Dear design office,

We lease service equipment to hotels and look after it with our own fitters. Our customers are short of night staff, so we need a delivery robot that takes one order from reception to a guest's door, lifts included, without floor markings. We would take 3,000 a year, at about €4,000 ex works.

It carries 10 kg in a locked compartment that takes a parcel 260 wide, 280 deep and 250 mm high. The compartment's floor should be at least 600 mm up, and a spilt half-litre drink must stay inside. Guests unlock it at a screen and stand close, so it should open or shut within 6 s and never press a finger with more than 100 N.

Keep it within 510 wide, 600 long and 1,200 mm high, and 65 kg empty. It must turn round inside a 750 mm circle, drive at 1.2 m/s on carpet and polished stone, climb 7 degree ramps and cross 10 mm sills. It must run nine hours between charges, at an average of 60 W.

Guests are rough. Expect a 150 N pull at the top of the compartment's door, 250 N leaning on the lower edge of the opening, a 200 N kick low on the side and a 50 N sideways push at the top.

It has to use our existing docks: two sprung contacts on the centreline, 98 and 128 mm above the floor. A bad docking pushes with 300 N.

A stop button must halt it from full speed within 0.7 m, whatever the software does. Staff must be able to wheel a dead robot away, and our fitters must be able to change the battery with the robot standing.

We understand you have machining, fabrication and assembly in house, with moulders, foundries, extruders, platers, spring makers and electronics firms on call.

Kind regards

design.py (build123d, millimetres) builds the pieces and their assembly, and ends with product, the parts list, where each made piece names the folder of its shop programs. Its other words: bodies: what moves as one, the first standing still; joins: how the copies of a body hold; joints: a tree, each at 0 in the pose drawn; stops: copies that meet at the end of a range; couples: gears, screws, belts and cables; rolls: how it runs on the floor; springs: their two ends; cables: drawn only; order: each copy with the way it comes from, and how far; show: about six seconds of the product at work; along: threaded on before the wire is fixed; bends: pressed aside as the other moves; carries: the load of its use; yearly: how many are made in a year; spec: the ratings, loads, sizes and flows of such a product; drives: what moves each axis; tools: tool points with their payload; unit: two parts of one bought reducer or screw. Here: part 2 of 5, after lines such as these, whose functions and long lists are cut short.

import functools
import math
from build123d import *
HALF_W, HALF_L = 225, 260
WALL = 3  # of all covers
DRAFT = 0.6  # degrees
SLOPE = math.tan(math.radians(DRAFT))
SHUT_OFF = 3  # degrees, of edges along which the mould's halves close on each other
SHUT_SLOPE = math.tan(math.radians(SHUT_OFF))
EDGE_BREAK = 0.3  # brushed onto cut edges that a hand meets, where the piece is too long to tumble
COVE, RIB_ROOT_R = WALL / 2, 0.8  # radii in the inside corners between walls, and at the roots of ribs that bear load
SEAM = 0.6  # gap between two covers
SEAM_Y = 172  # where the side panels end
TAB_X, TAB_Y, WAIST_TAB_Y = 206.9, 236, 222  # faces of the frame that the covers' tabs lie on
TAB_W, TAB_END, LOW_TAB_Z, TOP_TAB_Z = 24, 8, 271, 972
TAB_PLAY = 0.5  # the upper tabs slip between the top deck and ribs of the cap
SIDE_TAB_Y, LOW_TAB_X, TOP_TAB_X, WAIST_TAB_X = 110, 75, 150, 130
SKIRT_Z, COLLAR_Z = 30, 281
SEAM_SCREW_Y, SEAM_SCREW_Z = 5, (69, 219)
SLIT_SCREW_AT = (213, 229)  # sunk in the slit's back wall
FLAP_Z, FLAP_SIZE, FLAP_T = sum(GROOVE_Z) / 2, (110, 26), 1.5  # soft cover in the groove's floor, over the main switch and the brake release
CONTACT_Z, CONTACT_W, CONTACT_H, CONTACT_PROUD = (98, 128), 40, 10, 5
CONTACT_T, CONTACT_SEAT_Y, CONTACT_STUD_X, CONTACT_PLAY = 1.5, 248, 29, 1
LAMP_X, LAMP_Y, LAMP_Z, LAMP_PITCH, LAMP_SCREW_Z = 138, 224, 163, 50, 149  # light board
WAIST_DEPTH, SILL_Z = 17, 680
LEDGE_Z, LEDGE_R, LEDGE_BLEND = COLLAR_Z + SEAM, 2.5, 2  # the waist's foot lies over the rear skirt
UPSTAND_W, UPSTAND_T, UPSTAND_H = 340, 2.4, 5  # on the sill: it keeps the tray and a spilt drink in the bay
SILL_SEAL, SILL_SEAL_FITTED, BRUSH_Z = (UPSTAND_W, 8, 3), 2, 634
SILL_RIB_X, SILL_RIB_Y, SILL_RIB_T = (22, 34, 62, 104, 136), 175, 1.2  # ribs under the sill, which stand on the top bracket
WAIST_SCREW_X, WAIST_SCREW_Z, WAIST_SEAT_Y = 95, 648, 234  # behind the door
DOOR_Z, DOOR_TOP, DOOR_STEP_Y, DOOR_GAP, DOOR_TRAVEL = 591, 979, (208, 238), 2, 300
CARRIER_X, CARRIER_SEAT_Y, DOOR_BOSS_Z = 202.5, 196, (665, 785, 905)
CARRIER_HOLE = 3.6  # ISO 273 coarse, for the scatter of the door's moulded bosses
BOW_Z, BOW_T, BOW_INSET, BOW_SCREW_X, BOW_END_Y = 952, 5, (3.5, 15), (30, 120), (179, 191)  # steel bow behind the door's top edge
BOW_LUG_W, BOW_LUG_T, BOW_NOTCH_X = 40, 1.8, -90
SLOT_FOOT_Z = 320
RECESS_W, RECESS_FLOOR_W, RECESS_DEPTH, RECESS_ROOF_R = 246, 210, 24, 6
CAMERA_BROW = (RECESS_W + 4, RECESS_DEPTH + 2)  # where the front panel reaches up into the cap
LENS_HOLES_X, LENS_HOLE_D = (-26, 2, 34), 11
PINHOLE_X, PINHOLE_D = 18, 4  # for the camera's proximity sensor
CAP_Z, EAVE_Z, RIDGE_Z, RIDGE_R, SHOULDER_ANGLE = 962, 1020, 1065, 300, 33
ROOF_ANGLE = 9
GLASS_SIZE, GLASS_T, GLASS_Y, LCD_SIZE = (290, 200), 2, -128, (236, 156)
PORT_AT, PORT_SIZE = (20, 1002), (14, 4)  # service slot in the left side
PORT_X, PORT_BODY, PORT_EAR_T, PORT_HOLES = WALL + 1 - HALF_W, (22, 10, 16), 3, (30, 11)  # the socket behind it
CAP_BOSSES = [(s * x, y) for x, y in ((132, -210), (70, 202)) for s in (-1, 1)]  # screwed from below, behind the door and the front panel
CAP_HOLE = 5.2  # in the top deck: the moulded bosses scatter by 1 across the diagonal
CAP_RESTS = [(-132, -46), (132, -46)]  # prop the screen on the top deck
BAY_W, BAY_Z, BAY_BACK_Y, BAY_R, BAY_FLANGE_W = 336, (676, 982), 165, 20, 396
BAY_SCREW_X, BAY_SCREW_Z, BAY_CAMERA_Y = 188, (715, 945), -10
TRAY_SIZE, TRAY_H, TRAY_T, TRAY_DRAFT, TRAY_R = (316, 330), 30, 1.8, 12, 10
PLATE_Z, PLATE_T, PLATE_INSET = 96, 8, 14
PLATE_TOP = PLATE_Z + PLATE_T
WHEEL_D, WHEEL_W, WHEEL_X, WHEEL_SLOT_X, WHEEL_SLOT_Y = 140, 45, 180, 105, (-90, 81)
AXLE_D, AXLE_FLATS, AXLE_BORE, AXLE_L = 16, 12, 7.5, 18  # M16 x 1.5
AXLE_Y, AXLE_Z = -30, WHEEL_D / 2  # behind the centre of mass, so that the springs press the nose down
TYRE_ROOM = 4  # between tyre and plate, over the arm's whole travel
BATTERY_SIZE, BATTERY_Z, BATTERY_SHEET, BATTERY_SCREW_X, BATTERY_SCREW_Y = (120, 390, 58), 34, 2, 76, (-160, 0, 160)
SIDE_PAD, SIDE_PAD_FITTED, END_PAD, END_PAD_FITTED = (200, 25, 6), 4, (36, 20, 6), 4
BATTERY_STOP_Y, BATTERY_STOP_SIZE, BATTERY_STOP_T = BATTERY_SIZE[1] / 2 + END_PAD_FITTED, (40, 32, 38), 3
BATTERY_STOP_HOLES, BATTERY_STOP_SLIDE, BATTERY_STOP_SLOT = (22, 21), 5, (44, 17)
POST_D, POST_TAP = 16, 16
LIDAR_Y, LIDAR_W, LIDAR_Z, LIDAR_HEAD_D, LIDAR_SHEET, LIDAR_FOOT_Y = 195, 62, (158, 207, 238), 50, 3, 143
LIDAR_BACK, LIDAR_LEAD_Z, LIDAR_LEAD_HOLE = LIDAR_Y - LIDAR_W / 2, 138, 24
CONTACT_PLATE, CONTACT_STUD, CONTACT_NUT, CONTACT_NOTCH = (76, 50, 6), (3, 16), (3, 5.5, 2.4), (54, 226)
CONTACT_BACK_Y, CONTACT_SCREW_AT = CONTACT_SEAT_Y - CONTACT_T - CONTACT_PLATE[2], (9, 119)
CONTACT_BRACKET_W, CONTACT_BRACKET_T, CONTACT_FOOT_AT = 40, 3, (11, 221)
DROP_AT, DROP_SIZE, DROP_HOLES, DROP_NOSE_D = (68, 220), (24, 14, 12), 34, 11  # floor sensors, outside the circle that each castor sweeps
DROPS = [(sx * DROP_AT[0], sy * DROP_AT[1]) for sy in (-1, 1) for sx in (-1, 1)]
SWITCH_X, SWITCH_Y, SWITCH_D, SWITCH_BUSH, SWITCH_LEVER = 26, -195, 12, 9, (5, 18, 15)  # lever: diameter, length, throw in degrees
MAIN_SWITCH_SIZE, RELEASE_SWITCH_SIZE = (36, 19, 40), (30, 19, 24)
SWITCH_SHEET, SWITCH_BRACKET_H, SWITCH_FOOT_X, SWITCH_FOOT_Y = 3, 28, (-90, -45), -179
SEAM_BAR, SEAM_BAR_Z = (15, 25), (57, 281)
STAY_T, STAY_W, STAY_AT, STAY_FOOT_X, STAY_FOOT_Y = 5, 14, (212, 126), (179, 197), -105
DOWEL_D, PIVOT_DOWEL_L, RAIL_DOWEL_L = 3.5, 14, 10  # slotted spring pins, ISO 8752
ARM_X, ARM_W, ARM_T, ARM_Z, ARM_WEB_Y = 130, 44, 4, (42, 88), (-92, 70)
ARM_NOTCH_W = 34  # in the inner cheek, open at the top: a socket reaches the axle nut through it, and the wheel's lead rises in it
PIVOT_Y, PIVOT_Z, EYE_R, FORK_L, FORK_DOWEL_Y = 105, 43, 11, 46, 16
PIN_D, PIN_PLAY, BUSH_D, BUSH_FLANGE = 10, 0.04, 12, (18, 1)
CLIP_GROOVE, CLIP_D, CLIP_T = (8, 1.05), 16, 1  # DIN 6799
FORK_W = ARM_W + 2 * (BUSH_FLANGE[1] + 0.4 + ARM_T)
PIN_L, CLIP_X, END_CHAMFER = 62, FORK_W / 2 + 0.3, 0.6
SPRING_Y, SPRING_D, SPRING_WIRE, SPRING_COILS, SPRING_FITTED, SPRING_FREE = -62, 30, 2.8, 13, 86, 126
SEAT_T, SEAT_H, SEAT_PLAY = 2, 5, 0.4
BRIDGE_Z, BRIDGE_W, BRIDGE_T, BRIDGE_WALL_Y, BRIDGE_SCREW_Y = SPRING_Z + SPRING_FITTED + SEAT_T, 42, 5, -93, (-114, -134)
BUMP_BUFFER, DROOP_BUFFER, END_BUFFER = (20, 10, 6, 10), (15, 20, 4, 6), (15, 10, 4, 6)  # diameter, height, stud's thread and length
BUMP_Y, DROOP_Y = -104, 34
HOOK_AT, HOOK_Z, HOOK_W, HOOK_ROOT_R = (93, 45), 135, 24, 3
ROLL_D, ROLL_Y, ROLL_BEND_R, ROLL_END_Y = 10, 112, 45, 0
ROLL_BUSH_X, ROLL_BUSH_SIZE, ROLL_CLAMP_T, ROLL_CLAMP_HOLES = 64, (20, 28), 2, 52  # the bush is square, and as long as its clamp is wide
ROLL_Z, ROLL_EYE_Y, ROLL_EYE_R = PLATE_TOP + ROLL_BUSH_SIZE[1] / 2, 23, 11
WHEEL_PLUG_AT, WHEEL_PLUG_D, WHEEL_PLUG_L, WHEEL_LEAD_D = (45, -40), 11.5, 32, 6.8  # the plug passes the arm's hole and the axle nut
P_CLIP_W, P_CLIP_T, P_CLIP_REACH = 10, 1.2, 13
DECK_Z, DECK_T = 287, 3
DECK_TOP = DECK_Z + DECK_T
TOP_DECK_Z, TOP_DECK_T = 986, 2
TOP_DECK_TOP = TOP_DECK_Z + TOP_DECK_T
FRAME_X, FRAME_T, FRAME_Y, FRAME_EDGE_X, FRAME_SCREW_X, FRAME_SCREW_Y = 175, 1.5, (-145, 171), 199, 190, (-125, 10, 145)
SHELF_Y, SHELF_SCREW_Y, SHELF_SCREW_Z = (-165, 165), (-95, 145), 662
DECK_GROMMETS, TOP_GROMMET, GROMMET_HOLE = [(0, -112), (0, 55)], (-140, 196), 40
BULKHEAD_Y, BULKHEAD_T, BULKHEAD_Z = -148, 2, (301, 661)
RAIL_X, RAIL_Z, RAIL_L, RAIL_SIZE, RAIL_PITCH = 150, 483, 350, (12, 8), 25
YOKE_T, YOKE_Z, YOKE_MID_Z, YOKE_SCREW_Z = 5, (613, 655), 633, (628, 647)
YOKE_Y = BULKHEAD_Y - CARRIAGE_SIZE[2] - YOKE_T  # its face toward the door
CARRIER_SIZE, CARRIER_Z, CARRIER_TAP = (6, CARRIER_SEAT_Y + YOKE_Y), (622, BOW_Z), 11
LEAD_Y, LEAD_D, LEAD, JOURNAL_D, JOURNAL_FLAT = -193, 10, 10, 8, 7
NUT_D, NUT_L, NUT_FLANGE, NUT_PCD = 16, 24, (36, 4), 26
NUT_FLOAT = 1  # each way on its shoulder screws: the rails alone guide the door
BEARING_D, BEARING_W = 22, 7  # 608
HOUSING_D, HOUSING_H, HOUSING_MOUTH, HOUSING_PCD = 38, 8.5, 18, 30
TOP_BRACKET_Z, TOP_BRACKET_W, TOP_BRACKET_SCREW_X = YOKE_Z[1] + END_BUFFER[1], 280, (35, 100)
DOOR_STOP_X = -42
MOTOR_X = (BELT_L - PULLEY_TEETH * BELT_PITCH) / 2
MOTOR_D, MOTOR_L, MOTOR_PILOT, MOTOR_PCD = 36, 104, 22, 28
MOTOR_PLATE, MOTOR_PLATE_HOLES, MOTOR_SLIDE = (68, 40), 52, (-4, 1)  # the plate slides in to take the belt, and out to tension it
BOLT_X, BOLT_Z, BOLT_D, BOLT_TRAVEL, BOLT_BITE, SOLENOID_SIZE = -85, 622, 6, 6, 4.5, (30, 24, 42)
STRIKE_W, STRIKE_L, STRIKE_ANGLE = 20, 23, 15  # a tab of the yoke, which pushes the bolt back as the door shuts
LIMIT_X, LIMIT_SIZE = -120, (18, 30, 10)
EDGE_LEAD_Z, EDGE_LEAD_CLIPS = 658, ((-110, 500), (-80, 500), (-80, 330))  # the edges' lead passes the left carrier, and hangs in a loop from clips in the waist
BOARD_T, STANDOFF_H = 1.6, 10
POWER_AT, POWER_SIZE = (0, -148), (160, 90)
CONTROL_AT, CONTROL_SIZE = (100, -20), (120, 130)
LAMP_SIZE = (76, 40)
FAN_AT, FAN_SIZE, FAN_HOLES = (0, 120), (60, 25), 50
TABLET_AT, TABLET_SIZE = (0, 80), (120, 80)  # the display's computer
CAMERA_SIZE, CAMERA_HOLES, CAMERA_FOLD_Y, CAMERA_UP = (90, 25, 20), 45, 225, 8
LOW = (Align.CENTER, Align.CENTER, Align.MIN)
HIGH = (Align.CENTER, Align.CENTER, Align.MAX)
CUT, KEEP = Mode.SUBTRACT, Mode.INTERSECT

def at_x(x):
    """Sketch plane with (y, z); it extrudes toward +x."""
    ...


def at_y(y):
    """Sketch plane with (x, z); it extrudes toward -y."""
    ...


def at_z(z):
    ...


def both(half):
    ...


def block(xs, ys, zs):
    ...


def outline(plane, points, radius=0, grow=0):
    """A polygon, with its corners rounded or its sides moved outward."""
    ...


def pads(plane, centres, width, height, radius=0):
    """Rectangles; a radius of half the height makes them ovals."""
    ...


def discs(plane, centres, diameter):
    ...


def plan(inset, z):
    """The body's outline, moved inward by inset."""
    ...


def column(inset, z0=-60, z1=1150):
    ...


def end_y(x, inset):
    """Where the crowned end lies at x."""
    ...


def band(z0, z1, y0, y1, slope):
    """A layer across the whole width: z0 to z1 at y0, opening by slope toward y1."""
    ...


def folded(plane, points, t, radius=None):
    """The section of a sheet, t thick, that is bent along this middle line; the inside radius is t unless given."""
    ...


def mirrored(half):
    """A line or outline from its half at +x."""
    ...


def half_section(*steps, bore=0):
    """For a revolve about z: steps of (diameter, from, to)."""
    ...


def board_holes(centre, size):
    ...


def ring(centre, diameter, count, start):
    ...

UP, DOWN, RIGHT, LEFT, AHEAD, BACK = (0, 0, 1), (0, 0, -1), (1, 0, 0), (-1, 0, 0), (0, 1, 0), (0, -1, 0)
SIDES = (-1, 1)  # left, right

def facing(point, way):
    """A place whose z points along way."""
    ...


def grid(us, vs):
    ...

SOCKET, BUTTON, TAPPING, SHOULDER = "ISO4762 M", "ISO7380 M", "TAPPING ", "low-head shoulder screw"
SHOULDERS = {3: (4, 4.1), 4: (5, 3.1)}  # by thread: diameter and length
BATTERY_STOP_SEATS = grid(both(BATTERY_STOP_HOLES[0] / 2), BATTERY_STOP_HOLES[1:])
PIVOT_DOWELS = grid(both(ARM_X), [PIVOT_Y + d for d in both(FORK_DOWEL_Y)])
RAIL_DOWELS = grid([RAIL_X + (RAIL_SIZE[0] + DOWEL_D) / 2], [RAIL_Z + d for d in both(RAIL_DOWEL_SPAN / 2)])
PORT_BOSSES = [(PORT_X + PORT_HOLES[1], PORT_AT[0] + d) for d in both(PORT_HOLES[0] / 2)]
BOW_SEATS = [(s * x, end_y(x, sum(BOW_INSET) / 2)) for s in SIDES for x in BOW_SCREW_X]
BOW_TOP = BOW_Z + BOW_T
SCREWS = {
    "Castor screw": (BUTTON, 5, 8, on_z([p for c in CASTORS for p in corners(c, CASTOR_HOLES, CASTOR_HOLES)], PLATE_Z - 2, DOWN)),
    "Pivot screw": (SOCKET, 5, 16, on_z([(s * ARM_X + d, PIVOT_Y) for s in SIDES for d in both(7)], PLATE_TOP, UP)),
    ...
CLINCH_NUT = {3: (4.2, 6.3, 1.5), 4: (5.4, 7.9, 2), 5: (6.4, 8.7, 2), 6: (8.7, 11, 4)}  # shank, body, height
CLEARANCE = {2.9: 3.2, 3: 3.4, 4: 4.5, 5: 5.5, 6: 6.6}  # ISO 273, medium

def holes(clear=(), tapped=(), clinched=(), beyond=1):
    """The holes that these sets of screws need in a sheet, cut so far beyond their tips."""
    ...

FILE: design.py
@functools.cache
def side_panel_body(inset):
    z0, z1 = COLLAR_Z + SEAM, CAP_Z - SEAM
    with BuildPart() as body:
        extrude(pads(at_x(TAB_X), [(0, (z0 + z1) / 2)], 2 * (SEAM_Y - inset), z1 - z0 - 2 * inset), 30, taper=1)
        add(column(inset), mode=KEEP)
        if inset:
            fillet(body.faces().sort_by(Axis.X)[-1].edges(), COVE)
    return body.part


def make_side_panel():
    with BuildPart() as ribs:
        middle = (COLLAR_Z + CAP_Z) / 2
        extrude(pads(at_x(TAB_X + 4), [(y, middle) for y in both(70)], 1.5, CAP_Z - COLLAR_Z - 5), 15, taper=-DRAFT)
        extrude(pads(at_x(TAB_X + 5), [(0, middle + d) for d in (-170, 0, 170)], 2 * SEAM_Y - 10, 1.5), 15, taper=-DRAFT)
        add(column(WALL / 2), mode=KEEP)
    with BuildPart() as panel:
        add(side_panel_body(0))
        for z in (LOW_TAB_Z + 4, TOP_TAB_Z - 4):
            extrude(pads(at_x(TAB_X), [(y, z) for y in both(SIDE_TAB_Y)], TAB_W, 2 * TAB_END + 8, 3), WALL)
        add(side_panel_body(WALL), mode=CUT)
        add(ribs.part)
        extrude(discs(at_x(TAB_X), grid(both(SIDE_TAB_Y), [LOW_TAB_Z]), 4.5), WALL, mode=CUT)
    return panel.part


@functools.cache
def front_panel_body(inset):
    """With the wedge that clears the camera's view, under a roof at 45 degrees."""
    lean = math.degrees(math.atan2(RECESS_DEPTH - WALL, CAP_Z - COLLAR_Z))
    floor = Plane((0, HALF_L - RECESS_DEPTH, CAP_Z)).rotated((lean, 0, 0))
    near, far = RECESS_FLOOR_W / 2, RECESS_W - RECESS_FLOOR_W / 2
    with BuildPart() as recess:
        with BuildSketch(floor) as section:
            add(outline(Plane.XY, mirrored([(near, 0), (far, 2 * RECESS_DEPTH)]), grow=inset))
            fillet(section.vertices().group_by(Axis.Y)[0], 2 * RECESS_ROOF_R + inset)
        extrude(amount=800, both=True)
        split(bisect_by=Plane(floor.origin, z_dir=(0, -1, 1)).offset(inset), keep=Keep.BOTTOM)
        fillet(recess.faces().sort_by(Axis.Z)[-1].edges().sort_by(Axis.Z)[:-1], RECESS_ROOF_R + inset)
    with BuildPart() as body:
        add(column(inset, COLLAR_Z if inset == WALL else 200, 1060))
        add(recess.part, mode=CUT)
        if inset == WALL:
            fillet([e for e in body.edges(Select.NEW) if e.center().Z > COLLAR_Z + 1], COVE)
    return body.part


def tab_wedges(xs, y, zs):
    """What the tabs on the plane y keep within: they widen toward the cover's wall."""
    half, flare = TAB_W / 2, (300 - y) * SHUT_SLOPE
    with BuildPart() as wedges:
        for x in xs:
            extrude(outline(at_z(zs[0]), [(x - half, y), (x + half, y), (x + half + flare, 300), (x - half - flare, 300)]), zs[1] - zs[0])
    return wedges.part


def hung_tabs(xs, y, edge, seat, within):
    """Tabs on the plane y that reach from a cover's edge past the height seat; those that point down take a screw there."""
    way = math.copysign(1, seat - edge)
    end = seat + way * TAB_END
    profile = [(y, edge - way * 2.5), (HALF_L, edge - way * WALL), (HALF_L, edge - way * 0.5), (y + WALL, edge), (y + WALL, end), (y, end)]
    with BuildPart() as tabs:
        extrude(outline(at_x(0), profile), HALF_W, both=True)
        fillet(tabs.edges().sort_by_distance((0, y + WALL, edge))[0], COVE)
        add(tab_wedges(xs, y, (edge - 40, edge + 40)), mode=KEEP)
        add(within, mode=KEEP)
        if way < 0:
            extrude(discs(at_y(y), [(x, seat) for x in xs], 4.5), -WALL, mode=CUT)
    return tabs.part


def make_front_panel():
    z0, z1, brow, top = COLLAR_Z + SEAM, CAP_Z - SEAM, CAMERA_BROW[0] / 2, CAP_Z + CAMERA_BROW[1]
    edge = [(HALF_L, z0), (HALF_L, z1), (brow + (top - z1) * SHUT_SLOPE, z1), (brow, top)]
    with BuildPart() as panel:
        add(front_panel_body(0))
        add(front_panel_body(WALL), mode=CUT)
        extrude(outline(at_y(SEAM_Y + SEAM), edge + [(-x, z) for x, z in edge[::-1]]), -100, mode=KEEP)
        add(hung_tabs(both(LOW_TAB_X), TAB_Y, z0, LOW_TAB_Z, front_panel_body(WALL / 2)))
        add(hung_tabs(both(TOP_TAB_X), TAB_Y, z1, TOP_TAB_Z, front_panel_body(WALL / 2)))
        for xs, d in ((LENS_HOLES_X, LENS_HOLE_D), ([PINHOLE_X], PINHOLE_D)):
            extrude(discs(at_y(HALF_L), grid(xs, [CAP_Z + RECESS_DEPTH / 2 + 1]), d), 30, taper=DRAFT, mode=CUT)
    return panel.part


@functools.cache
def waist_body(inset):
    with BuildPart() as body:
        add(column(WAIST_DEPTH + inset))
        add(band(150, SILL_Z - inset, SEAM_Y, 300, -SLOPE), mode=KEEP)
        if inset:  # under the sill
            fillet(body.faces().sort_by(Axis.Z)[-1].edges().sort_by(Axis.Y)[1:], COVE)
        extrude(discs(at_y(WAIST_SEAT_Y + WALL - inset), [(x, WAIST_SCREW_Z) for x in both(WAIST_SCREW_X)], 11 + 2 * inset), -15, taper=-3, mode=CUT)
    return body.part


def on_ledge(part):
    """Tilted about the ledge's tip, for its draft."""
    return part.rotate(Axis((0, HALF_L, LEDGE_Z), (1, 0, 0)), -DRAFT)


def under_ledge():
    return on_ledge(block(both(400), (0, 400), (0, LEDGE_Z)))


def make_waist_panel():
    seal_y = SEAM_Y + SILL_SEAL_FITTED
    with BuildPart() as ledge:
        extrude(plan(0, LEDGE_Z - 1), WALL + 1)
        fillet(ledge.faces().sort_by(Axis.Z)[-1].edges(), LEDGE_R)
        split(bisect_by=at_y(SEAM_Y + SEAM), keep=Keep.BOTTOM)
    with BuildPart() as ribs:
        extrude(pads(at_y(SILL_RIB_Y), [(s * x, TOP_BRACKET_Z) for s in SIDES for x in SILL_RIB_X], SILL_RIB_T, 30), SILL_RIB_Y - HALF_L, taper=-DRAFT)
        split(bisect_by=at_z(TOP_BRACKET_Z + BULKHEAD_T))
        chamfer(ribs.edges().filter_by(Axis.X).group_by(Axis.Y)[0].group_by(Axis.Z)[0], 2)
        add(waist_body(WALL / 2), mode=KEEP)
    with BuildPart() as upstand:
        add(band(SILL_Z - 1, SILL_Z, SEAM_Y, SEAM_Y + 10, -SLOPE))
        add(block(both(UPSTAND_W / 2), (seal_y, HALF_L), (0, CAP_Z)), mode=KEEP)
        add(block(both(UPSTAND_W / 2), (seal_y, seal_y + UPSTAND_T), (SILL_Z - 1, SILL_Z + UPSTAND_H)))
        fillet(upstand.edges().sort_by_distance((0, seal_y + UPSTAND_T, SILL_Z))[0], COVE)
    with BuildPart() as panel:
        add(waist_body(0))
        extrude(plan(WAIST_DEPTH - LEDGE_BLEND - 1, LEDGE_Z + WALL - 1), LEDGE_BLEND + 2, taper=45)
        split(bisect_by=at_y(SEAM_Y), keep=Keep.BOTTOM)
        add(on_ledge(ledge.part))
        add(block(both(TAB_X - SEAM), (SEAM_Y, SEAM_Y + 1.5), (COLLAR_Z, SLOT_FOOT_Z)))  # closes the slots' feet
        add([waist_body(WALL), under_ledge()], mode=CUT)
        add(ribs.part)
        fillet(panel.edges(Select.NEW).filter_by(lambda e: e.center().Y > SILL_RIB_Y + 1), RIB_ROOT_R)
        add(upstand.part)
        add(block(both(UPSTAND_W / 2), (0, seal_y), (SILL_Z - 2 * WALL, SILL_Z + 1)), mode=CUT)  # room for the seal
        add(hung_tabs(both(WAIST_TAB_X), WAIST_TAB_Y, COLLAR_Z, LOW_TAB_Z, column(WALL / 2)))
        extrude(discs(at_y(WAIST_SEAT_Y), [(x, WAIST_SCREW_Z) for x in both(WAIST_SCREW_X)], 4.5), -WALL, mode=CUT)
    return panel.part


def door_field(gap):
    """The door as seen from the side, grown by gap."""
    edge, low = SEAM_Y + DOOR_GAP, CAP_Z - DOOR_GAP
    return outline(at_x(0), [(edge, DOOR_Z), (300, DOOR_Z), (300, DOOR_TOP), (DOOR_STEP_Y[1], DOOR_TOP), (DOOR_STEP_Y[0], low), (edge, low)], grow=gap)


def make_door(drilled=True):
    seats = [(x, z) for x in both(CARRIER_X) for z in DOOR_BOSS_Z]
    with BuildPart() as bosses:
        extrude(discs(at_y(CARRIER_SEAT_Y), seats, 8), -40, taper=-DRAFT)
        extrude(discs(at_y(CARRIER_SEAT_Y), seats, 4), -6, mode=CUT)  # for M3 inserts
        extrude(discs(at_y(CARRIER_SEAT_Y + 6), seats, 4), -34, taper=DRAFT, mode=CUT)
        for x, y in BOW_SEATS:  # lugs that lie on the bow
            extrude(pads(at_y(y + 8), [(x, BOW_TOP + BOW_LUG_T / 2)], BOW_LUG_W, BOW_LUG_T + 8 * SLOPE), 16, taper=DRAFT)
        extrude(plan(BOW_INSET[1], BOW_Z), 2 * BOW_T, mode=CUT)
        add(column(WALL / 2), mode=KEEP)
    with BuildPart() as door:
        add(column(0))
        add(column(WALL), mode=CUT)
        extrude(door_field(0), HALF_L, both=True, mode=KEEP)
        add(bosses.part)
        if drilled:
            extrude(discs(at_z(BOW_Z), BOW_SEATS, CLEARANCE[3]), 2 * BOW_T, mode=CUT)
    return door.part


def glass_plane():
    """The cap's rear slope, at the middle of the screen."""
    return Plane((0, GLASS_Y, RIDGE_Z + GLASS_Y * math.tan(math.radians(ROOF_ANGLE)))).rotated((ROOF_ANGLE, 0, 0))


@functools.cache
def cap_body(inset):
    eave = EAVE_Z - inset * math.tan(math.radians(45 - SHOULDER_ANGLE / 2))
    ridge, fall = RIDGE_Z - inset, 300 * math.tan(math.radians(ROOF_ANGLE))
    with BuildPart() as body:
        extrude(plan(inset, CAP_Z), eave - CAP_Z, taper=1)
        extrude(body.faces().sort_by(Axis.Z)[-1], RIDGE_Z - EAVE_Z - 1, taper=90 - SHOULDER_ANGLE)
        fillet(body.edges().filter_by_position(Axis.Z, eave - 0.1, eave + 0.1), COVE if inset else 4)
        with BuildSketch(Plane.YZ) as roof:
            Polygon((-300, 900), (300, 900), (300, ridge - fall), (0, ridge), (-300, ridge - fall), align=None)
            fillet(roof.vertices().sort_by(Axis.Y)[-1], RIDGE_R - inset)
        extrude(amount=HALF_L, both=True, mode=KEEP)
        w, h = (v + 0.6 + 2 * inset for v in GLASS_SIZE)
        extrude(pads(glass_plane().offset(-GLASS_T - inset), [(0, 0)], w, h, 8 + inset), 10, taper=-ROOF_ANGLE - 2, mode=CUT)
    return body.part


def cap_notches():
    """What the rim gives up to the door and to the camera's brow."""
    w, h = CAMERA_BROW
    with BuildPart() as notches:
        extrude(door_field(DOOR_GAP).mirror(Plane.XZ), HALF_L, both=True)
        extrude(pads(at_z(CAP_Z), [(0, HALF_L)], w + 2 * (SEAM + h * SHUT_SLOPE), 40), h + SEAM, taper=SHUT_OFF)
    return notches.part


def make_cap():
    seat = TOP_DECK_TOP
    with BuildPart() as bosses:
        extrude(discs(at_z(seat), CAP_BOSSES, 9), 80, taper=-DRAFT)
        extrude(discs(at_z(seat), CAP_BOSSES, 5), 8, mode=CUT)  # for M4 inserts
        extrude(discs(at_z(seat + 8), CAP_BOSSES, 5), 72, taper=DRAFT, mode=CUT)
        extrude(discs(at_z(PORT_AT[1] + PORT_EAR_T / 2), PORT_BOSSES, 6), 40, taper=-DRAFT)
        extrude(discs(at_z(PORT_AT[1] + PORT_EAR_T / 2), PORT_BOSSES, 2.4), 22, taper=DRAFT, mode=CUT)
        for size in ((14, 1.4), (1.4, 14)):
            extrude(pads(at_z(seat), CAP_RESTS, *size), 80, taper=-DRAFT)
        rib = WALL + TAB_PLAY + 10  # ribs that keep the panels' upper tabs against the top deck
        extrude(pads(at_z(CAP_Z + 1), grid(both(TAB_X + rib), both(SIDE_TAB_Y)), 20, 1.2), 80, taper=-DRAFT)
        extrude(pads(at_z(CAP_Z + 1), grid(both(TOP_TAB_X), [TAB_Y + rib]), 1.2, 20), 80, taper=-DRAFT)
        add(cap_body(WALL / 2), mode=KEEP)
    with BuildPart() as cap:
        add(cap_body(0))
        add(cap_body(WALL), mode=CUT)
        add(cap_notches(), mode=CUT)
        extrude(pads(glass_plane().offset(-GLASS_T - WALL - 1), [(0, 0)], LCD_SIZE[0] + 1, LCD_SIZE[1] + 1, 3), 8, taper=-ROOF_ANGLE - 2, mode=CUT)
        extrude(pads(at_x(-HALF_W), [PORT_AT], *PORT_SIZE, PORT_SIZE[1] / 2), 2 * WALL, mode=CUT)
        add(bosses.part)
    return cap.part


@functools.cache
def liner_body(inset):
    z0, z1 = BAY_Z
    with BuildPart() as body:
        extrude(pads(at_y(-SEAM_Y), [(0, (z0 + z1) / 2)], BAY_W - 2 * inset, z1 - z0 - 2 * inset, BAY_R - inset), inset - SEAM_Y - BAY_BACK_Y, taper=DRAFT)
        fillet(body.faces().sort_by(Axis.Y)[-1].edges(), 12 - inset)
    return body.part


def make_bay_liner(drilled=True):
    z0, z1 = BAY_Z
    with BuildPart() as liner:
        add(liner_body(0))
        extrude(pads(at_y(-SEAM_Y), [(0, (z0 + z1) / 2)], BAY_FLANGE_W, z1 - z0 + 4 * COVE), -WALL)
        fillet(liner.faces().filter_by(Axis.Y).sort_by(Axis.Y)[1].inner_wires()[0].edges(), COVE)
        extrude(pads(at_y(-SEAM_Y), [(0, (z0 + z1 + 1) / 2)], BAY_FLANGE_W, z1 - z0 + 1.4, 3), -2 * HALF_L, mode=KEEP)
        add(liner_body(WALL), mode=CUT)
        extrude(discs(at_y(-SEAM_Y), [(x, z) for x in both(BAY_SCREW_X) for z in BAY_SCREW_Z], 4.5), -WALL, mode=CUT)
        if drilled:
            extrude(discs(at_z(z1), [(0, BAY_CAMERA_Y)], 13), -10, mode=CUT)  # for the bay camera
    return liner.part


def tray_body(inset):
    with BuildPart() as body:
        w, length = (v - 2 * inset for v in TRAY_SIZE)
        extrude(pads(at_z(TRAY_H), [(0, 0)], w, length, 25 - inset), inset - TRAY_H, taper=TRAY_DRAFT)
        fillet(body.faces().sort_by(Axis.Z)[0].edges(), TRAY_R - inset)
    return body.part


def make_spill_tray():
    with BuildPart() as tray:
        add(tray_body(0))
        add(tray_body(TRAY_T), mode=CUT)
    return tray.part


def make_charging_contact():
    t, crest = CONTACT_T, HALF_L + CONTACT_PROUD - CONTACT_SEAT_Y
    leg = (CONTACT_W - t) / 2
    with BuildPart() as contact:
        extrude(folded(at_y(0), mirrored([(leg, crest - t / 2), (leg, -t / 2), (CONTACT_STUD_X + 6, -t / 2)]), t, 2 * t), CONTACT_H / 2, both=True)
        extrude(discs(at_z(0), grid(both(CONTACT_STUD_X), [0]), CONTACT_STUD[0]), -t, mode=CUT)  # for two clinch studs
    return contact.part


# ---------------------------------------------------------------- chassis

def make_bottom_plate():
    top, (y0, y1), (notch_x, notch_y), tongue = at_z(PLATE_TOP), WHEEL_SLOT_Y, CONTACT_NOTCH, CONTACT_BRACKET_W / 2
    with BuildPart() as plate:
        extrude(plan(PLATE_INSET, PLATE_Z), PLATE_T)
        for opening in (pads(top, grid(both(HALF_W), [(y0 + y1) / 2]), 2 * (HALF_W - WHEEL_SLOT_X), y1 - y0, 6),
                        pads(top, grid(both(HALF_W), [AXLE_Y + TYRE_ROOM]), 2 * (HALF_W - WHEEL_X + TYRE_ROOM) + WHEEL_W, WHEEL_D + 2 * TYRE_ROOM, 6),
                        pads(top, grid([0], both(BATTERY_STOP_Y)), *BATTERY_STOP_SLOT, 2),
                        pads(top, [(0, -HALF_L)], 90, 60, 6),  # room for the battery's leads
                        pads(top, [(0, HALF_L)], 2 * notch_x - 10, 2 * (HALF_L - CONTACT_BACK_Y)),  # the shoulder behind the contact plate
                        pads(top, grid(both((notch_x + tongue) / 2), [HALF_L]), notch_x - tongue, 2 * (HALF_L - notch_y), 4),  # room for the lower contact's studs
                        discs(top, DROPS, DROP_NOSE_D + 1),
                        discs(top, PIVOT_DOWELS, DOWEL_D),
                        discs(top, grid(both(HOOK_AT[0]), [DROOP_Y]), DROOP_BUFFER[2]),
                        discs(top, board_holes(POWER_AT, POWER_SIZE), 3)):
            extrude(opening, -PLATE_T, mode=CUT)
        add(holes(["Pivot", "Post foot"], ["Castor", "Bridge", "Tray", "Battery stop", "Lidar foot", "Speaker", "Stay foot",
                                           "Contact bracket", "Roll clamp", "P-clip", "Floor sensor", "Reserve"], beyond=PLATE_T), mode=CUT)
    return plate.part


def make_battery_tray(deburred=True):
    t = BATTERY_SHEET
    wall, floor, flange = (BATTERY_SIZE[0] + t) / 2 + SIDE_PAD_FITTED, BATTERY_Z - t / 2, PLATE_Z - t / 2
    with BuildPart() as tray:
        extrude(folded(at_y(0), mirrored([(wall, floor), (wall, flange), (BATTERY_SCREW_X + 7, flange)]), t), BATTERY_SIZE[1] / 2, both=True)
        if deburred:
            chamfer(tray.faces().filter_by(Axis.Y).edges(), EDGE_BREAK)
        add(holes(["Tray"]), mode=CUT)
    return tray.part


def make_battery_stop():
    """Reaches down through the plate. Origin: on the plate, over the outer face of its leg."""
    t, (w, foot, drop) = BATTERY_STOP_T, BATTERY_STOP_SIZE
    with BuildPart() as stop:
        extrude(folded(at_x(0), [(foot, t / 2), (t / 2, t / 2), (t / 2, -drop)], t), w / 2, both=True)
        fillet(stop.edges().filter_by(Axis.Y).group_by(Axis.Z)[0] + stop.edges().filter_by(Axis.Z).group_by(Axis.Y)[-1], 4)
        with BuildSketch(), Locations(*BATTERY_STOP_SEATS):
            SlotCenterToCenter(BATTERY_STOP_SLIDE, CLEARANCE[5], rotation=90)
        extrude(amount=t, mode=CUT)
    return stop.part


def make_contact_bracket():
    t, wall, foot = CONTACT_BRACKET_T, CONTACT_BACK_Y - CONTACT_BRACKET_T / 2, PLATE_TOP + CONTACT_BRACKET_T / 2
    with BuildPart() as bracket:
        extrude(folded(at_x(0), [(CONTACT_FOOT_AT[1] - 10, foot), (wall, foot), (wall, CONTACT_Z[1] + CONTACT_H / 2)], t), CONTACT_BRACKET_W / 2, both=True)
        fillet(bracket.edges().filter_by(Axis.Y).group_by(Axis.Z)[-1] + bracket.edges().filter_by(Axis.Z).group_by(Axis.Y)[0], 4)
        add(holes(["Contact bracket"], ["Contact"]), mode=CUT)
    return bracket.part


def make_contact_plate():
    w, h, t = CONTACT_PLATE
    with BuildPart() as plate:
        extrude(pads(at_y(CONTACT_BACK_Y), [(0, sum(CONTACT_Z) / 2)], w, h), -t)
        extrude(discs(at_y(CONTACT_BACK_Y), grid(both(CONTACT_STUD_X), CONTACT_Z), CLEARANCE[4]), -t, mode=CUT)  # wide, for the scatter of the contact's bends
        add(holes(["Contact"]), mode=CUT)
    return plate.part


def make_switch_bracket():
    """Hangs from the deck beside the door's belt, and holds both switches behind the flap."""
    t, wall, foot = SWITCH_SHEET, SWITCH_Y - SWITCH_SHEET / 2, DECK_Z - SWITCH_SHEET / 2
    x0, x1, end = SWITCH_FOOT_X[0] - 10, SWITCH_FOOT_X[1] + 10, SWITCH_X + MAIN_SWITCH_SIZE[0] / 2
    z0, z1 = (FLAP_Z + d for d in both(SWITCH_BRACKET_H / 2))
    with BuildPart() as bracket:
        extrude(folded(at_x(0), [(wall, z0), (wall, foot), (SWITCH_FOOT_Y + 8, foot)], t), HALF_W, both=True)
        extrude(outline(at_y(0), [(x0, z0), (end, z0), (end, z1), (x1, z1), (x1, DECK_Z + 10), (x0, DECK_Z + 10)], 4), HALF_L, mode=KEEP)
        extrude(discs(at_y(SWITCH_Y), grid(both(SWITCH_X), [FLAP_Z]), SWITCH_D + 0.3), t, mode=CUT)
        add(holes(tapped=["Switch bracket"]), mode=CUT)
    return bracket.part

@functools.cache
def make_right_arm():
    """A channel: the outer cheek holds the axle, the inner one carries the droop hook and the roll bar's eye, and the web's tail the bump buffer."""
    t, (z0, z1), (y0, y1), pivot = ARM_T, ARM_Z, ARM_WEB_Y, (PIVOT_Y, PIVOT_Z)
    inner, outer = (ARM_X + d for d in both((ARM_W - t) / 2))
    hook_y0, hook_y1 = (HOOK_AT[1] + d for d in both(HOOK_W / 2))
    flat, neck = ARM_W - 4 * t, (z0 + 2 * t, z1 - 2 * t)
    with BuildPart() as arm:
        extrude(folded(at_y(y0), [(outer, z1), (outer, z0 + t / 2), (inner, z0 + t / 2), (inner, HOOK_Z + t / 2), (HOOK_AT[0] - 9, HOOK_Z + t / 2)], t), y0 - y1)
        extrude(outline(at_x(0), [(y0, z0), (y1, z0), (y1, neck[1]), (hook_y1, z1), (hook_y1, HOOK_Z + t), (hook_y0, HOOK_Z + t), (hook_y0, z1), (AXLE_Y - 20, z1), (y0, AXLE_Z)]), HALF_W, mode=KEEP)
        with BuildSketch(at_x(inner)):
            with Locations((AXLE_Y, z1)):
                SlotCenterToCenter(2 * (z1 - AXLE_Z), ARM_NOTCH_W, rotation=90)
        extrude(amount=t, both=True, mode=CUT)
        extrude(pads(at_z(z0), [(ARM_X, y0)], flat, 2 * (y0 - BUMP_Y + 12), 5), t)
        extrude(folded(at_z(ROLL_Z), [(inner, HOOK_AT[1]), (inner, ROLL_EYE_Y), (ARM_X + ROLL_EYE_R, ROLL_EYE_Y)], t), ROLL_EYE_R, both=True)
        extrude(discs(at_y(ROLL_EYE_Y), [(ARM_X, ROLL_Z)], BUSH_D), t, both=True, mode=CUT)
        fillet([arm.edges().sort_by_distance((inner, hook_y0, z))[0] for z in (z1, ROLL_Z - ROLL_EYE_R)], HOOK_ROOT_R)
        with BuildSketch(at_x(inner - t / 2), at_x(outer - t / 2)):
            Polygon((y1, neck[1]), (y1, neck[0]), (y1 + 5, neck[0]), *ring(pivot, 2 * EYE_R, 2, 235), align=None)
            with Locations(pivot):
                Circle(EYE_R)
                Circle(BUSH_D / 2, mode=CUT)
        extrude(amount=t)
        with BuildSketch(at_x(ARM_X)):  # the flats and the nut's grip carry the motor's torque
            with Locations((AXLE_Y, AXLE_Z)):
                Circle(AXLE_D / 2 + 0.15)
                Rectangle(2 * AXLE_D, AXLE_FLATS + 0.2, mode=KEEP)
        extrude(amount=ARM_W, mode=CUT)
        for y, size in ((SPRING_Y, SCREWS["Seat screw"][1]), (BUMP_Y, BUMP_BUFFER[2])):
            extrude(discs(at_z(z0), [(ARM_X, y)], CLINCH_NUT[size][0]), t, mode=CUT)
    return arm.part


def make_left_arm():
    with BuildPart() as arm:
        mirror(make_right_arm(), Plane.YZ)
    return arm.part


def make_pivot_bracket():
    """Two dowels set the wheel's track and toe. Origin: the middle of the pin."""
    t, top = ARM_T, PLATE_Z - PIVOT_Z
    ear = (FORK_W - t) / 2
    with BuildPart() as bracket:
        extrude(folded(at_y(0), mirrored([(ear, top - t / 2), (ear, -EYE_R - 1)]), t), FORK_L / 2, both=True)
        with BuildSketch(at_x(0)):
            Polygon(*mirrored([(EYE_R, 0), (FORK_L / 2, top - 5 * t), (FORK_L / 2, top)]), align=None)
            Circle(EYE_R)
            Circle(PIN_D / 2, mode=CUT)
        extrude(amount=FORK_W, both=True, mode=KEEP)
        extrude(discs(at_z(top), [(p.position.X - ARM_X, 0) for p in SCREWS["Pivot screw"][3][2:]], CLINCH_NUT[5][0]), -t, mode=CUT)
        extrude(discs(at_z(top), grid([0], both(FORK_DOWEL_Y)), DOWEL_D), -t, mode=CUT)
    return bracket.part


def make_pivot_pin():
    d, (root, width) = PIN_D - PIN_PLAY, CLIP_GROOVE
    a = CLIP_X
    with BuildPart() as pin:
        revolve(half_section((d, -PIN_L / 2, -a - width), (root, -a - width, -a), (d, -a, a), (root, a, a + width), (d, a + width, PIN_L / 2)), Axis.Z)
        ends = pin.edges().filter_by(GeomType.CIRCLE).sort_by(Axis.Z)
        chamfer([ends[0], ends[-1]], END_CHAMFER)
    return pin.part


def make_spring_bridge():
    """Origin: the spring's upper seat."""
    t, foot, wall = BRIDGE_T, PLATE_TOP - BRIDGE_Z, BRIDGE_WALL_Y - SPRING_Y
    seats = [(0, y - SPRING_Y) for y in BRIDGE_SCREW_Y]
    with BuildPart() as bridge:
        extrude(folded(at_x(0), [(16, t / 2), (wall, t / 2), (wall, foot + t / 2), (seats[-1][1] - 12, foot + t / 2)], t), BRIDGE_W / 2, both=True)
        ends = bridge.edges().filter_by(Axis.Z).group_by(Axis.Y)
        fillet(ends[0] + ends[-1], 5)
        extrude(discs(at_z(0), [(0, 0)], CLINCH_NUT[SCREWS["Seat screw"][1]][0]), t, mode=CUT)
        extrude(discs(at_z(foot), seats, CLEARANCE[5]), t, mode=CUT)
    return bridge.part


def make_spring_seat():
    """Its short cone centres the end coil and leaves the working coils free."""
    t, top = SEAT_T, SEAT_T + SEAT_H
    bore, rim, cone = CLEARANCE[4] / 2, SPRING_D / 2, SPRING_D / 2 - SPRING_WIRE - SEAT_PLAY / 2
    with BuildPart() as seat:
        revolve(outline(Plane.XZ, [(bore, 0), (rim - 1, 0), (rim, t / 2), (rim, t), (cone, t), (cone - 1, top), (cone - 2.2, top), (cone - 2.4, t), (bore, t)]), Axis.Z)
    return seat.part


def make_wheel_spring():
    with BuildPart() as spring:  # the coils are drawn as their sleeve
        revolve(half_section((SPRING_D, 0, SPRING_FITTED), bore=SPRING_D - 2 * SPRING_WIRE), Axis.Z)
    return spring.part


def make_roll_bar():
    """Origin: the middle of its straight. With one tyre in the air it is twisted to 120 MPa."""
    with BuildPart() as bar:
        with BuildLine() as path:
            FilletPolyline(*mirrored([(ARM_X, 0), (ARM_X, ROLL_END_Y - ROLL_Y)]), radius=ROLL_BEND_R)
        with BuildSketch(Plane(path.line @ 0, z_dir=path.line % 0)):
            Circle(ROLL_D / 2)
        sweep()
        chamfer(bar.edges().filter_by(GeomType.CIRCLE).group_by(Axis.Y)[0], END_CHAMFER)
    return bar.part


def make_roll_clamp():
    """Origin: on the plate, under the bar."""
    t, (w, size) = ROLL_CLAMP_T, ROLL_BUSH_SIZE
    leg = (size + t) / 2
    with BuildPart() as clamp:
        extrude(folded(at_x(0), mirrored([(leg, size + t / 2), (leg, t / 2), (ROLL_CLAMP_HOLES / 2 + 8, t / 2)]), t), w / 2, both=True)
        extrude(discs(at_z(0), grid([0], both(ROLL_CLAMP_HOLES / 2)), CLEARANCE[5]), t, mode=CUT)
    return clamp.part


def make_post():
    length = DECK_Z - PLATE_TOP
    with BuildPart() as post:
        Cylinder(POST_D / 2, length, align=LOW)
        chamfer(post.edges().filter_by(GeomType.CIRCLE), END_CHAMFER)
        for end in (Location(), facing((0, 0, length), DOWN)):  # M6, and the tap drill's hole beyond it
            revolve(outline(Plane(end * Plane.XZ.location), [(0, 0), (3, 0), (3, POST_TAP), (2.5, POST_TAP), (2.5, POST_TAP + 3), (0, POST_TAP + 4.5)]), Axis.Z, mode=CUT)
    return post.part


def make_lidar_bracket():
    t = LIDAR_SHEET
    with BuildPart() as bracket:
        extrude(folded(at_x(0), [(LIDAR_FOOT_Y - 12, PLATE_TOP + t / 2), (LIDAR_BACK - t / 2, PLATE_TOP + t / 2), (LIDAR_BACK - t / 2, LIDAR_Z[2])], t), LIDAR_W / 2, both=True)
        extrude(discs(at_y(LIDAR_BACK), [(0, LIDAR_LEAD_Z)], LIDAR_LEAD_HOLE), t, mode=CUT)
        add(holes(["Lidar foot", "Lidar"]), mode=CUT)
    return bracket.part


def make_seam_bar():
    """Hangs from the deck; both skirts are screwed to it. Origin: on the floor under its inner face."""
    t, w = SEAM_BAR
    with BuildPart() as bar:
        extrude(pads(at_z(SEAM_BAR_Z[0]), [(t / 2, 0)], t, w, 1), SEAM_BAR_Z[1] - SEAM_BAR_Z[0])
        extrude(discs(at_x(0), [(p.position.Y, LOW_TAB_Z) for p in SCREWS["Bar screw"][3][2:]], 4), t, mode=CUT)
        extrude(discs(at_x(0), grid([SEAM_SCREW_Y], SEAM_SCREW_Z), 4), t, mode=CUT)
        extrude(discs(at_y(0), [(x - TAB_X, z) for x, z in (SLIT_SCREW_AT, STAY_AT)], 4), w, both=True, mode=CUT)
    return bar.part


def make_bar_stay():
    """Reaches from the bottom plate round the wheel to the seam bar, so that a kick doesn't push the skirt into the tyre."""
    t, y, (x0, x1) = STAY_T, STAY_FOOT_Y, (STAY_AT[0] + d for d in both(STAY_W / 2))
    tab, mid, heel = -(SEAM_BAR[1] + t) / 2, PLATE_TOP + t / 2, STAY_FOOT_X[0] - 9
    with BuildPart() as stay:
        extrude(folded(at_x(0), [(y - 20, mid), (tab, mid), (tab, STAY_AT[1] + 9)], t), HALF_W)
        extrude(outline(at_z(0), [(x0, 0), (x0, y + 8), (heel, y + 8), (heel, y - 9), (x1 - 3, y - 9), (x1, y + 24), (x1, 0)], 3), DECK_Z, mode=KEEP)
        add(holes(["Stay foot", "Stay head"]), mode=CUT)
    return stay.part


# ---------------------------------------------------------------- frame

def make_deck():
    t, mid, foot, top = DECK_T, DECK_Z + DECK_T / 2, LOW_TAB_Z - 9, at_z(DECK_TOP)
    with BuildPart() as deck:
        extrude(outline(top, mirrored([(160, 8 - WAIST_TAB_Y), (FRAME_EDGE_X, -150), (FRAME_EDGE_X, 180), (160, TAB_Y - 8)]), 5), -t)
        extrude(folded(at_y(0), mirrored([(TAB_X - t / 2, mid), (TAB_X - t / 2, foot)]), t), SIDE_TAB_Y + 15, both=True)
        for s in SIDES:
            for x, y in ((LOW_TAB_X, TAB_Y - t / 2), (WAIST_TAB_X, t / 2 - WAIST_TAB_Y)):
                extrude(folded(at_x(s * x), [(0, mid), (y, mid), (y, foot)], t), 18, both=True)
        for opening in (pads(top, [(MOTOR_X / 2 + 5, LEAD_Y - 10)], MOTOR_X + 54, 64, 8),  # the door's belt runs here, and is changed from below
                        discs(top, DECK_GROMMETS, GROMMET_HOLE), discs(top, [FAN_AT], FAN_SIZE[0] - 4),
                        discs(top, board_holes(CONTROL_AT, CONTROL_SIZE), CLINCH_NUT[3][0])):
            extrude(opening, -t, mode=CUT)
        add(holes(["Post head", "Bar", "Switch bracket"], clinched=["Computer", "Converter", "Fan", "Frame foot", "Waist foot", "Side foot", "Front foot"]), mode=CUT)
    return deck.part


@functools.cache
def make_right_frame():
    t, x, (y0, y1) = FRAME_T, FRAME_X + FRAME_T / 2, FRAME_Y
    low, high, jamb = DECK_TOP + t / 2, TOP_DECK_Z - t / 2, WALL - SEAM_Y + t / 2
    with BuildPart() as frame:
        extrude(folded(at_y(y0), [(FRAME_EDGE_X, low), (x, low), (x, high), (FRAME_EDGE_X, high)], t), y0 - y1 + 6)
        extrude(folded(at_z(low + 10), [(x, 0), (x, y1 - t / 2), (FRAME_EDGE_X, y1 - t / 2)], t), high - low - 20)
        extrude(folded(at_z(BAY_SCREW_Z[0] - 25), [(x, 0), (x, jamb), (BAY_FLANGE_W / 2 - 1, jamb)], t), BAY_SCREW_Z[1] - BAY_SCREW_Z[0] + 50)
        extrude(folded(at_z(low + 10), [(x, 0), (x, y0 - 4), (TAB_X + 3, y0 - 4)], t), DOOR_Z - low)  # screens the door's slot
        for z, height in ((480, 250), (830, 200)):  # windows
            extrude(pads(at_x(FRAME_X), [((y0 + y1) / 2, z)], 150, height, 30), t, mode=CUT)
        add(holes(["Frame foot", "Bulkhead", "Shelf"], clinched=["Frame head", "Liner"]), mode=CUT)
    return frame.part


def make_left_frame():
    with BuildPart() as frame:
        mirror(make_right_frame(), Plane.YZ)
    return frame.part


def make_shelf():
    t, (y0, y1), top = FRAME_T, SHELF_Y, BAY_Z[0]
    with BuildPart() as shelf:
        extrude(pads(at_z(top), [(0, (y0 + y1) / 2)], 2 * FRAME_X - 10, y1 - y0, 3), -t)
        extrude(folded(at_y(SHELF_SCREW_Y[1] + 15), mirrored([(FRAME_X - t / 2, top - t / 2), (FRAME_X - t / 2, SHELF_SCREW_Z - 9)]), t), SHELF_SCREW_Y[1] - SHELF_SCREW_Y[0] + 30)
        extrude(folded(at_x(0), [(0, top - t / 2), (y1 + 4, top - t / 2), (y1 + 4, SHELF_SCREW_Z - 9)], t), FRAME_X - 12, both=True)
        add(holes(clinched=["Shelf"]), mode=CUT)
    return shelf.part


def make_top_deck():
    t, mid, foot, top = TOP_DECK_T, TOP_DECK_Z + TOP_DECK_T / 2, TOP_TAB_Z - TAB_END, at_z(TOP_DECK_TOP)
    fold = CAMERA_FOLD_Y - t / 2 * math.tan(math.radians(45 / 2))
    with BuildPart() as deck:
        extrude(plan(7, TOP_DECK_Z), t)
        add(block(both(TAB_X - 6), (-HALF_L, TAB_Y - 6), (0, RIDGE_Z)), mode=KEEP)
        extrude(pads(top, [(0, TAB_Y)], CAMERA_SIZE[0] + 10, 2 * (TAB_Y - CAMERA_FOLD_Y + 6), 2), -t, mode=CUT)
        extrude(folded(at_x(0), [(0, mid), (fold, mid), (fold + 15, mid + 15)], t), CAMERA_SIZE[0] / 2, both=True)
        extrude(folded(at_y(0), mirrored([(TAB_X - t / 2, mid), (TAB_X - t / 2, foot)]), t), SIDE_TAB_Y + 15, both=True)
        for x in both(TOP_TAB_X):
            extrude(folded(at_x(x), [(0, mid), (TAB_Y - t / 2, mid), (TAB_Y - t / 2, foot)], t), 16, both=True)
        for opening in (discs(top, [TOP_GROMMET], GROMMET_HOLE), discs(top, [(0, BAY_CAMERA_Y)], 13), discs(top, CAP_BOSSES, CAP_HOLE),
                        discs(top, board_holes(TABLET_AT, TABLET_SIZE), CLINCH_NUT[3][0])):
            extrude(opening, -t, mode=CUT)
        add(holes(["Frame head", "Camera"], clinched=["Bay camera"]), mode=CUT)
    return deck.part


# ---------------------------------------------------------------- door drive

def make_bulkhead():
    t, y, (z0, z1) = BULKHEAD_T, BULKHEAD_Y + BULKHEAD_T / 2, BULKHEAD_Z
    with BuildPart() as bulkhead:
        extrude(folded(at_z(z0 + 6), mirrored([(FRAME_X - t / 2, y), (FRAME_X - t / 2, y + 25)]), t), z1 - z0 - 6)
        extrude(folded(at_x(DOOR_STOP_X - 15), [(y, z1), (y, z0 + t / 2), (LEAD_Y - 24, z0 + t / 2)], t), MOTOR_X - DOOR_STOP_X + 52)
        extrude(pads(at_y(BULKHEAD_Y), [(0, RAIL_Z)], 210, 190, 30), -t, mode=CUT)
        extrude(discs(at_y(BULKHEAD_Y), [(BOLT_X, BOLT_Z)], BOLT_D + 1), -t, mode=CUT)
        extrude(discs(at_y(BULKHEAD_Y), RAIL_DOWELS, DOWEL_D), -t, mode=CUT)
        extrude(discs(at_z(z0), [(0, LEAD_Y)], HOUSING_MOUTH), t, mode=CUT)
        x, travel = MOTOR_X + sum(MOTOR_SLIDE) / 2, MOTOR_SLIDE[1] - MOTOR_SLIDE[0]
        extrude(pads(at_z(z0), [(x, LEAD_Y)], 27 + travel, 27, 3), t, mode=CUT)  # clears the motor's screws
        extrude(pads(at_z(z0), [(x + d, LEAD_Y) for d in both(MOTOR_PLATE_HOLES / 2)], CLEARANCE[4] + travel, CLEARANCE[4], CLEARANCE[4] / 2), t, mode=CUT)
        add(holes(["Lower housing", "Solenoid"], clinched=["Rail", "Limit", "Bulkhead", "Top bracket"]), mode=CUT)
        extrude(discs(at_z(z0), [(DOOR_STOP_X, YOKE_Y + YOKE_T / 2)], CLINCH_NUT[END_BUFFER[2]][0]), t, mode=CUT)
    return bulkhead.part


def make_motor_plate():
    with BuildPart() as plate:
        extrude(pads(at_z(0), [(0, 0)], *MOTOR_PLATE, 4), BULKHEAD_T)
        for centres, d in (([(0, 0)], MOTOR_PILOT + 0.4), (ring((0, 0), MOTOR_PCD, 4, 45), CLEARANCE[3]), (grid(both(MOTOR_PLATE_HOLES / 2), [0]), CLINCH_NUT[4][0])):
            extrude(discs(at_z(0), centres, d), BULKHEAD_T, mode=CUT)
    return plate.part


def make_top_bracket():
    """Spans from the bulkhead to the waist's wall, holds the lead screw's upper bearing and carries the sill."""
    t = BULKHEAD_T
    z, near, far = TOP_BRACKET_Z + t / 2, BULKHEAD_Y + 1.5 * t, t / 2 - WAIST_SEAT_Y
    with BuildPart() as bracket:
        extrude(folded(at_x(0), [(near, WAIST_SCREW_Z - 8), (near, z), (far, z), (far, WAIST_SCREW_Z - 8)], t), TOP_BRACKET_W / 2, both=True)
        extrude(pads(at_z(TOP_BRACKET_Z), [(BOLT_X, YOKE_Y - 3)], STRIKE_W + 6, 13, 2), t, mode=CUT)  # for the yoke's strike
        extrude(pads(at_y(near), [(LIMIT_X, WAIST_SCREW_Z - 8)], 12, 18, 2), t, both=True, mode=CUT)  # for the limit sensor's nut
        extrude(discs(at_z(TOP_BRACKET_Z), [(0, LEAD_Y)], HOUSING_MOUTH), t, mode=CUT)
        extrude(discs(at_z(TOP_BRACKET_Z), [(DOOR_STOP_X, LEAD_Y)], CLINCH_NUT[END_BUFFER[2]][0]), t, mode=CUT)
        add(holes(["Upper housing", "Top bracket"], clinched=["Waist head"]), mode=CUT)
    return bracket.part


def make_yoke():
    """Its deep ends take the twist when a guest pulls at the door's top edge."""
    t, (z0, z1) = YOKE_T, YOKE_Z
    edge, end = z1 - 2 * t - 0.5, CARRIER_X + 6
    knee = Vector(YOKE_Y + t / 2, edge + 1.5)
    with BuildPart() as yoke:
        extrude(outline(at_y(YOKE_Y), mirrored([(end, z0), (end, z1), (RAIL_X - 20, z1), (RAIL_X - 30, edge)]), 2), -t)
        extrude(folded(at_x(0), [(YOKE_Y + t / 2, z0), (YOKE_Y + t / 2, z1 - t / 2), (LEAD_Y - 18, z1 - t / 2)], t), 12 - DOOR_STOP_X, both=True)
        extrude(folded(at_x(BOLT_X), [(knee.X, z0), knee, knee + Vector(0, STRIKE_L).rotate(Axis.Z, STRIKE_ANGLE)], t), STRIKE_W / 2, both=True)
        extrude(discs(at_z(z1), [(0, LEAD_Y)], NUT_D + 2 * NUT_FLOAT), -t, mode=CUT)
        extrude(discs(at_y(YOKE_Y), [(BOLT_X, BOLT_Z)], BOLT_D + 2), -t, mode=CUT)
        add(holes(["Carriage", "Yoke"], ["Lead nut"]), mode=CUT)
    return yoke.part


def make_door_carrier():
    """Reaches through the slot beside the waist. Origin: on the floor under its face toward the yoke."""
    t, w = CARRIER_SIZE
    with BuildPart() as carrier:
        extrude(pads(at_z(CARRIER_Z[0]), [(0, -w / 2)], t, w), CARRIER_Z[1] - CARRIER_Z[0])
        extrude(discs(at_y(0), grid([0], (*DOOR_BOSS_Z, EDGE_LEAD_Z)), CARRIER_HOLE), w, mode=CUT)
        for d, depth in ((3, CARRIER_TAP), (2.5, CARRIER_TAP + 1.5)):
            extrude(discs(at_y(0), grid([0], YOKE_SCREW_Z), d), depth, mode=CUT)
            extrude(discs(at_z(BOW_Z), [(0, -y - YOKE_Y) for y in BOW_END_Y], d), -depth, mode=CUT)
    return carrier.part


def make_door_bow():
    """Joins the tops of the carriers. A pull of 150 N at the door's edge bends it by 1.3, at 120 MPa."""
    with BuildPart() as bow:
        extrude(plan(BOW_INSET[0], BOW_Z), BOW_T)
        extrude(plan(BOW_INSET[1], BOW_Z), BOW_T, mode=CUT)
        split(bisect_by=at_y(-SEAM_Y - DOOR_GAP))
        add(holes(["Bow end"], ["Bow"]), mode=CUT)
        extrude(discs(at_z(BOW_Z), [(BOW_NOTCH_X, -end_y(BOW_NOTCH_X, 0))], 12), BOW_T, mode=CUT)  # for the head edge's lead
    return bow.part


def make_bearing_housing():
    with BuildPart() as housing:
        revolve(half_section((HOUSING_D, 0, HOUSING_H), bore=HOUSING_MOUTH), Axis.Z)
        Cylinder(BEARING_D / 2, BEARING_W, align=LOW, mode=CUT)  # H7 seat of a 608 bearing
        chamfer(housing.edges().filter_by(GeomType.CIRCLE).group_by(Axis.Z)[0], 0.5)
        extrude(discs(at_z(0), ring((0, 0), HOUSING_PCD, 3, 0), 3), HOUSING_H, mode=CUT)
    return housing.part


# ---------------------------------------------------------------- circuit boards

def bare_board(size, screws):
    with BuildPart() as board:
        extrude(pads(at_z(0), [(0, 0)], *size), BOARD_T)
        extrude(discs(at_z(0), screws, 3.2), BOARD_T, mode=CUT)
    return board.part


def make_power_board():
    return bare_board(POWER_SIZE, board_holes((0, 0), POWER_SIZE))


def make_controller_board():
    return bare_board(CONTROL_SIZE, board_holes((0, 0), CONTROL_SIZE))


def make_light_board():
    return bare_board(LAMP_SIZE, grid(both(LAMP_PITCH / 2), [LAMP_SCREW_Z - LAMP_Z]))


# ---------------------------------------------------------------- bought parts, to their catalogue sizes

def turned(*steps, bore=0):
    with BuildPart() as part:
        revolve(half_section(*steps, bore=bore), Axis.Z)
    return part.part


@functools.cache
def make_screw(kind, d, length):
    head, height = {SOCKET: (1.5 * d + 1, d), BUTTON: (min(1.9 * d, 10.5), 0.55 * d), TAPPING: (5.5, 2.4), SHOULDER: (2 * d + 2, 1.5)}[kind]
    with BuildPart() as screw:
        revolve(half_section((d, -length, 0), (head, 0, height)), Axis.Z)
        if kind == SHOULDER:
            Cylinder(SHOULDERS[d][0] / 2, SHOULDERS[d][1], align=HIGH)
        fillet(screw.faces().sort_by(Axis.Z)[-1].edges(), (0.1 if kind == SOCKET else 0.75) * height)
        chamfer(screw.faces().sort_by(Axis.Z)[0].edges(), (0.35 if kind == TAPPING else 0.12) * d)
        with BuildSketch(at_z(height)):
            if kind == TAPPING:
                Rectangle(2.8, 0.7)
                Rectangle(0.7, 2.8)
            else:
                RegularPolygon({3: 2, 4: 2.5, 5: 3, 6: 4}[d + (kind == SOCKET)] / 2, 6, major_radius=False)
        extrude(amount=-(1.3 if kind == SHOULDER else 0.55) * height, mode=CUT)
    return screw.part


def screws(name):
    *size, places = SCREWS[name]
    return [place * make_screw(*size) for place in places]


@functools.cache
def make_clinch_nut(d):
    shank, body, height = CLINCH_NUT[d]
    return turned((shank, -0.9, 0), (body, 0, height), bore=d)


def make_nut(d, flats, height):
    with BuildPart() as nut:
        with BuildSketch():
            RegularPolygon(flats / 2, 6, major_radius=False)
            Circle(d / 2, mode=CUT)
        extrude(amount=height)
    return nut.part


def make_board_pillar():
    with BuildPart() as pillar:
        add(make_nut(3, 5.5, STANDOFF_H))
        revolve(half_section((3, -6, 3)), Axis.Z)
    return pillar.part


def make_e_clip():
    with BuildPart() as clip:
        revolve(half_section((CLIP_D, 0, CLIP_T), bore=CLIP_GROOVE[0]), Axis.Z)
        extrude(outline(at_z(0), [(0, -2.9), (9, -4.4), (9, 4.4), (0, 2.9)]), CLIP_T, mode=CUT)
    return clip.part


def make_dowel(length):
    with BuildPart() as pin:
        Cylinder(DOWEL_D / 2, length, align=HIGH)
        chamfer(pin.edges().filter_by(GeomType.CIRCLE), 0.4)
        Cylinder(DOWEL_D / 2 - 0.75, length, align=HIGH, mode=CUT)
        add(block((0, DOWEL_D), both(0.2), (-length, 0)), mode=CUT)
    return pin.part


def make_buffer(d, height, stud, length):
    return turned((stud, -length, 0), (d, 0, height))


def make_roll_bush():
    """Origin: the middle of its sole. It is slit, and opened to go over the bar; drawn as clamped"""
    lip, (w, size) = ROLL_CLAMP_T, ROLL_BUSH_SIZE
    with BuildPart() as bush:
        extrude(pads(at_x(0), [(0, size / 2)], size, size, 2 * lip), w / 2, both=True)
        for s in SIDES:  # the clamp lies between these lips
            extrude(pads(at_x(s * w / 2), [(0, (size + lip) / 2)], size + 2 * lip, size + lip, 2 * lip), s * lip)
        extrude(discs(at_x(0), [(0, size / 2)], ROLL_D), w, both=True, mode=CUT)
    return bush.part


def make_eye_bush():
    half, flange = ARM_T / 2, 0.6
    with BuildPart() as bush:
        revolve(half_section((BUSH_D + 0.8, -half - flange, -half), (BUSH_D, -half, half), (BUSH_D + 3, half, half + flange), bore=ROLL_D + 0.2), Axis.Z)
        add(block((0, BUSH_D), both(1.4), both(ARM_T)), mode=CUT)  # the slit closes as it is clipped in
    return bush.part


def make_p_clip():
    t, middle = P_CLIP_T, (0, WHEEL_PLUG_D / 2 + P_CLIP_T)
    with BuildPart() as clip:  # its two tails are drawn as one
        extrude(discs(at_y(0), [middle], WHEEL_PLUG_D + 2 * t), P_CLIP_W / 2, both=True)
        add(block((0, P_CLIP_REACH + P_CLIP_W / 2), both(P_CLIP_W / 2), (0, 2 * t)))
        extrude(discs(at_y(0), [middle], WHEEL_PLUG_D), P_CLIP_W, both=True, mode=CUT)
        extrude(discs(at_z(0), [(P_CLIP_REACH, 0)], CLEARANCE[4]), 2 * t, mode=CUT)
    return clip.part


RING_TERMINAL_HOLE = 3.2  # hole in the ring
RING_TERMINAL_B = 5.7  # ring's outer diameter
RING_TERMINAL_T = 0.75  # ring thickness
RING_TERMINAL_F = 5  # from the stud's axis to the sleeve
RING_TERMINAL_H = 10  # sleeve length
RING_TERMINAL_BARREL = 3.3  # barrel's outer diameter; its bore is BARREL - 2 T
RING_TERMINAL_BARRELL = 4.8  # barrel length
RING_TERMINAL_SLEEVE = 4.3  # sleeve diameter before crimping
CABLE_CLIP_SIZE, CABLE_CLIP_EYE = (10, 14, 8), 4
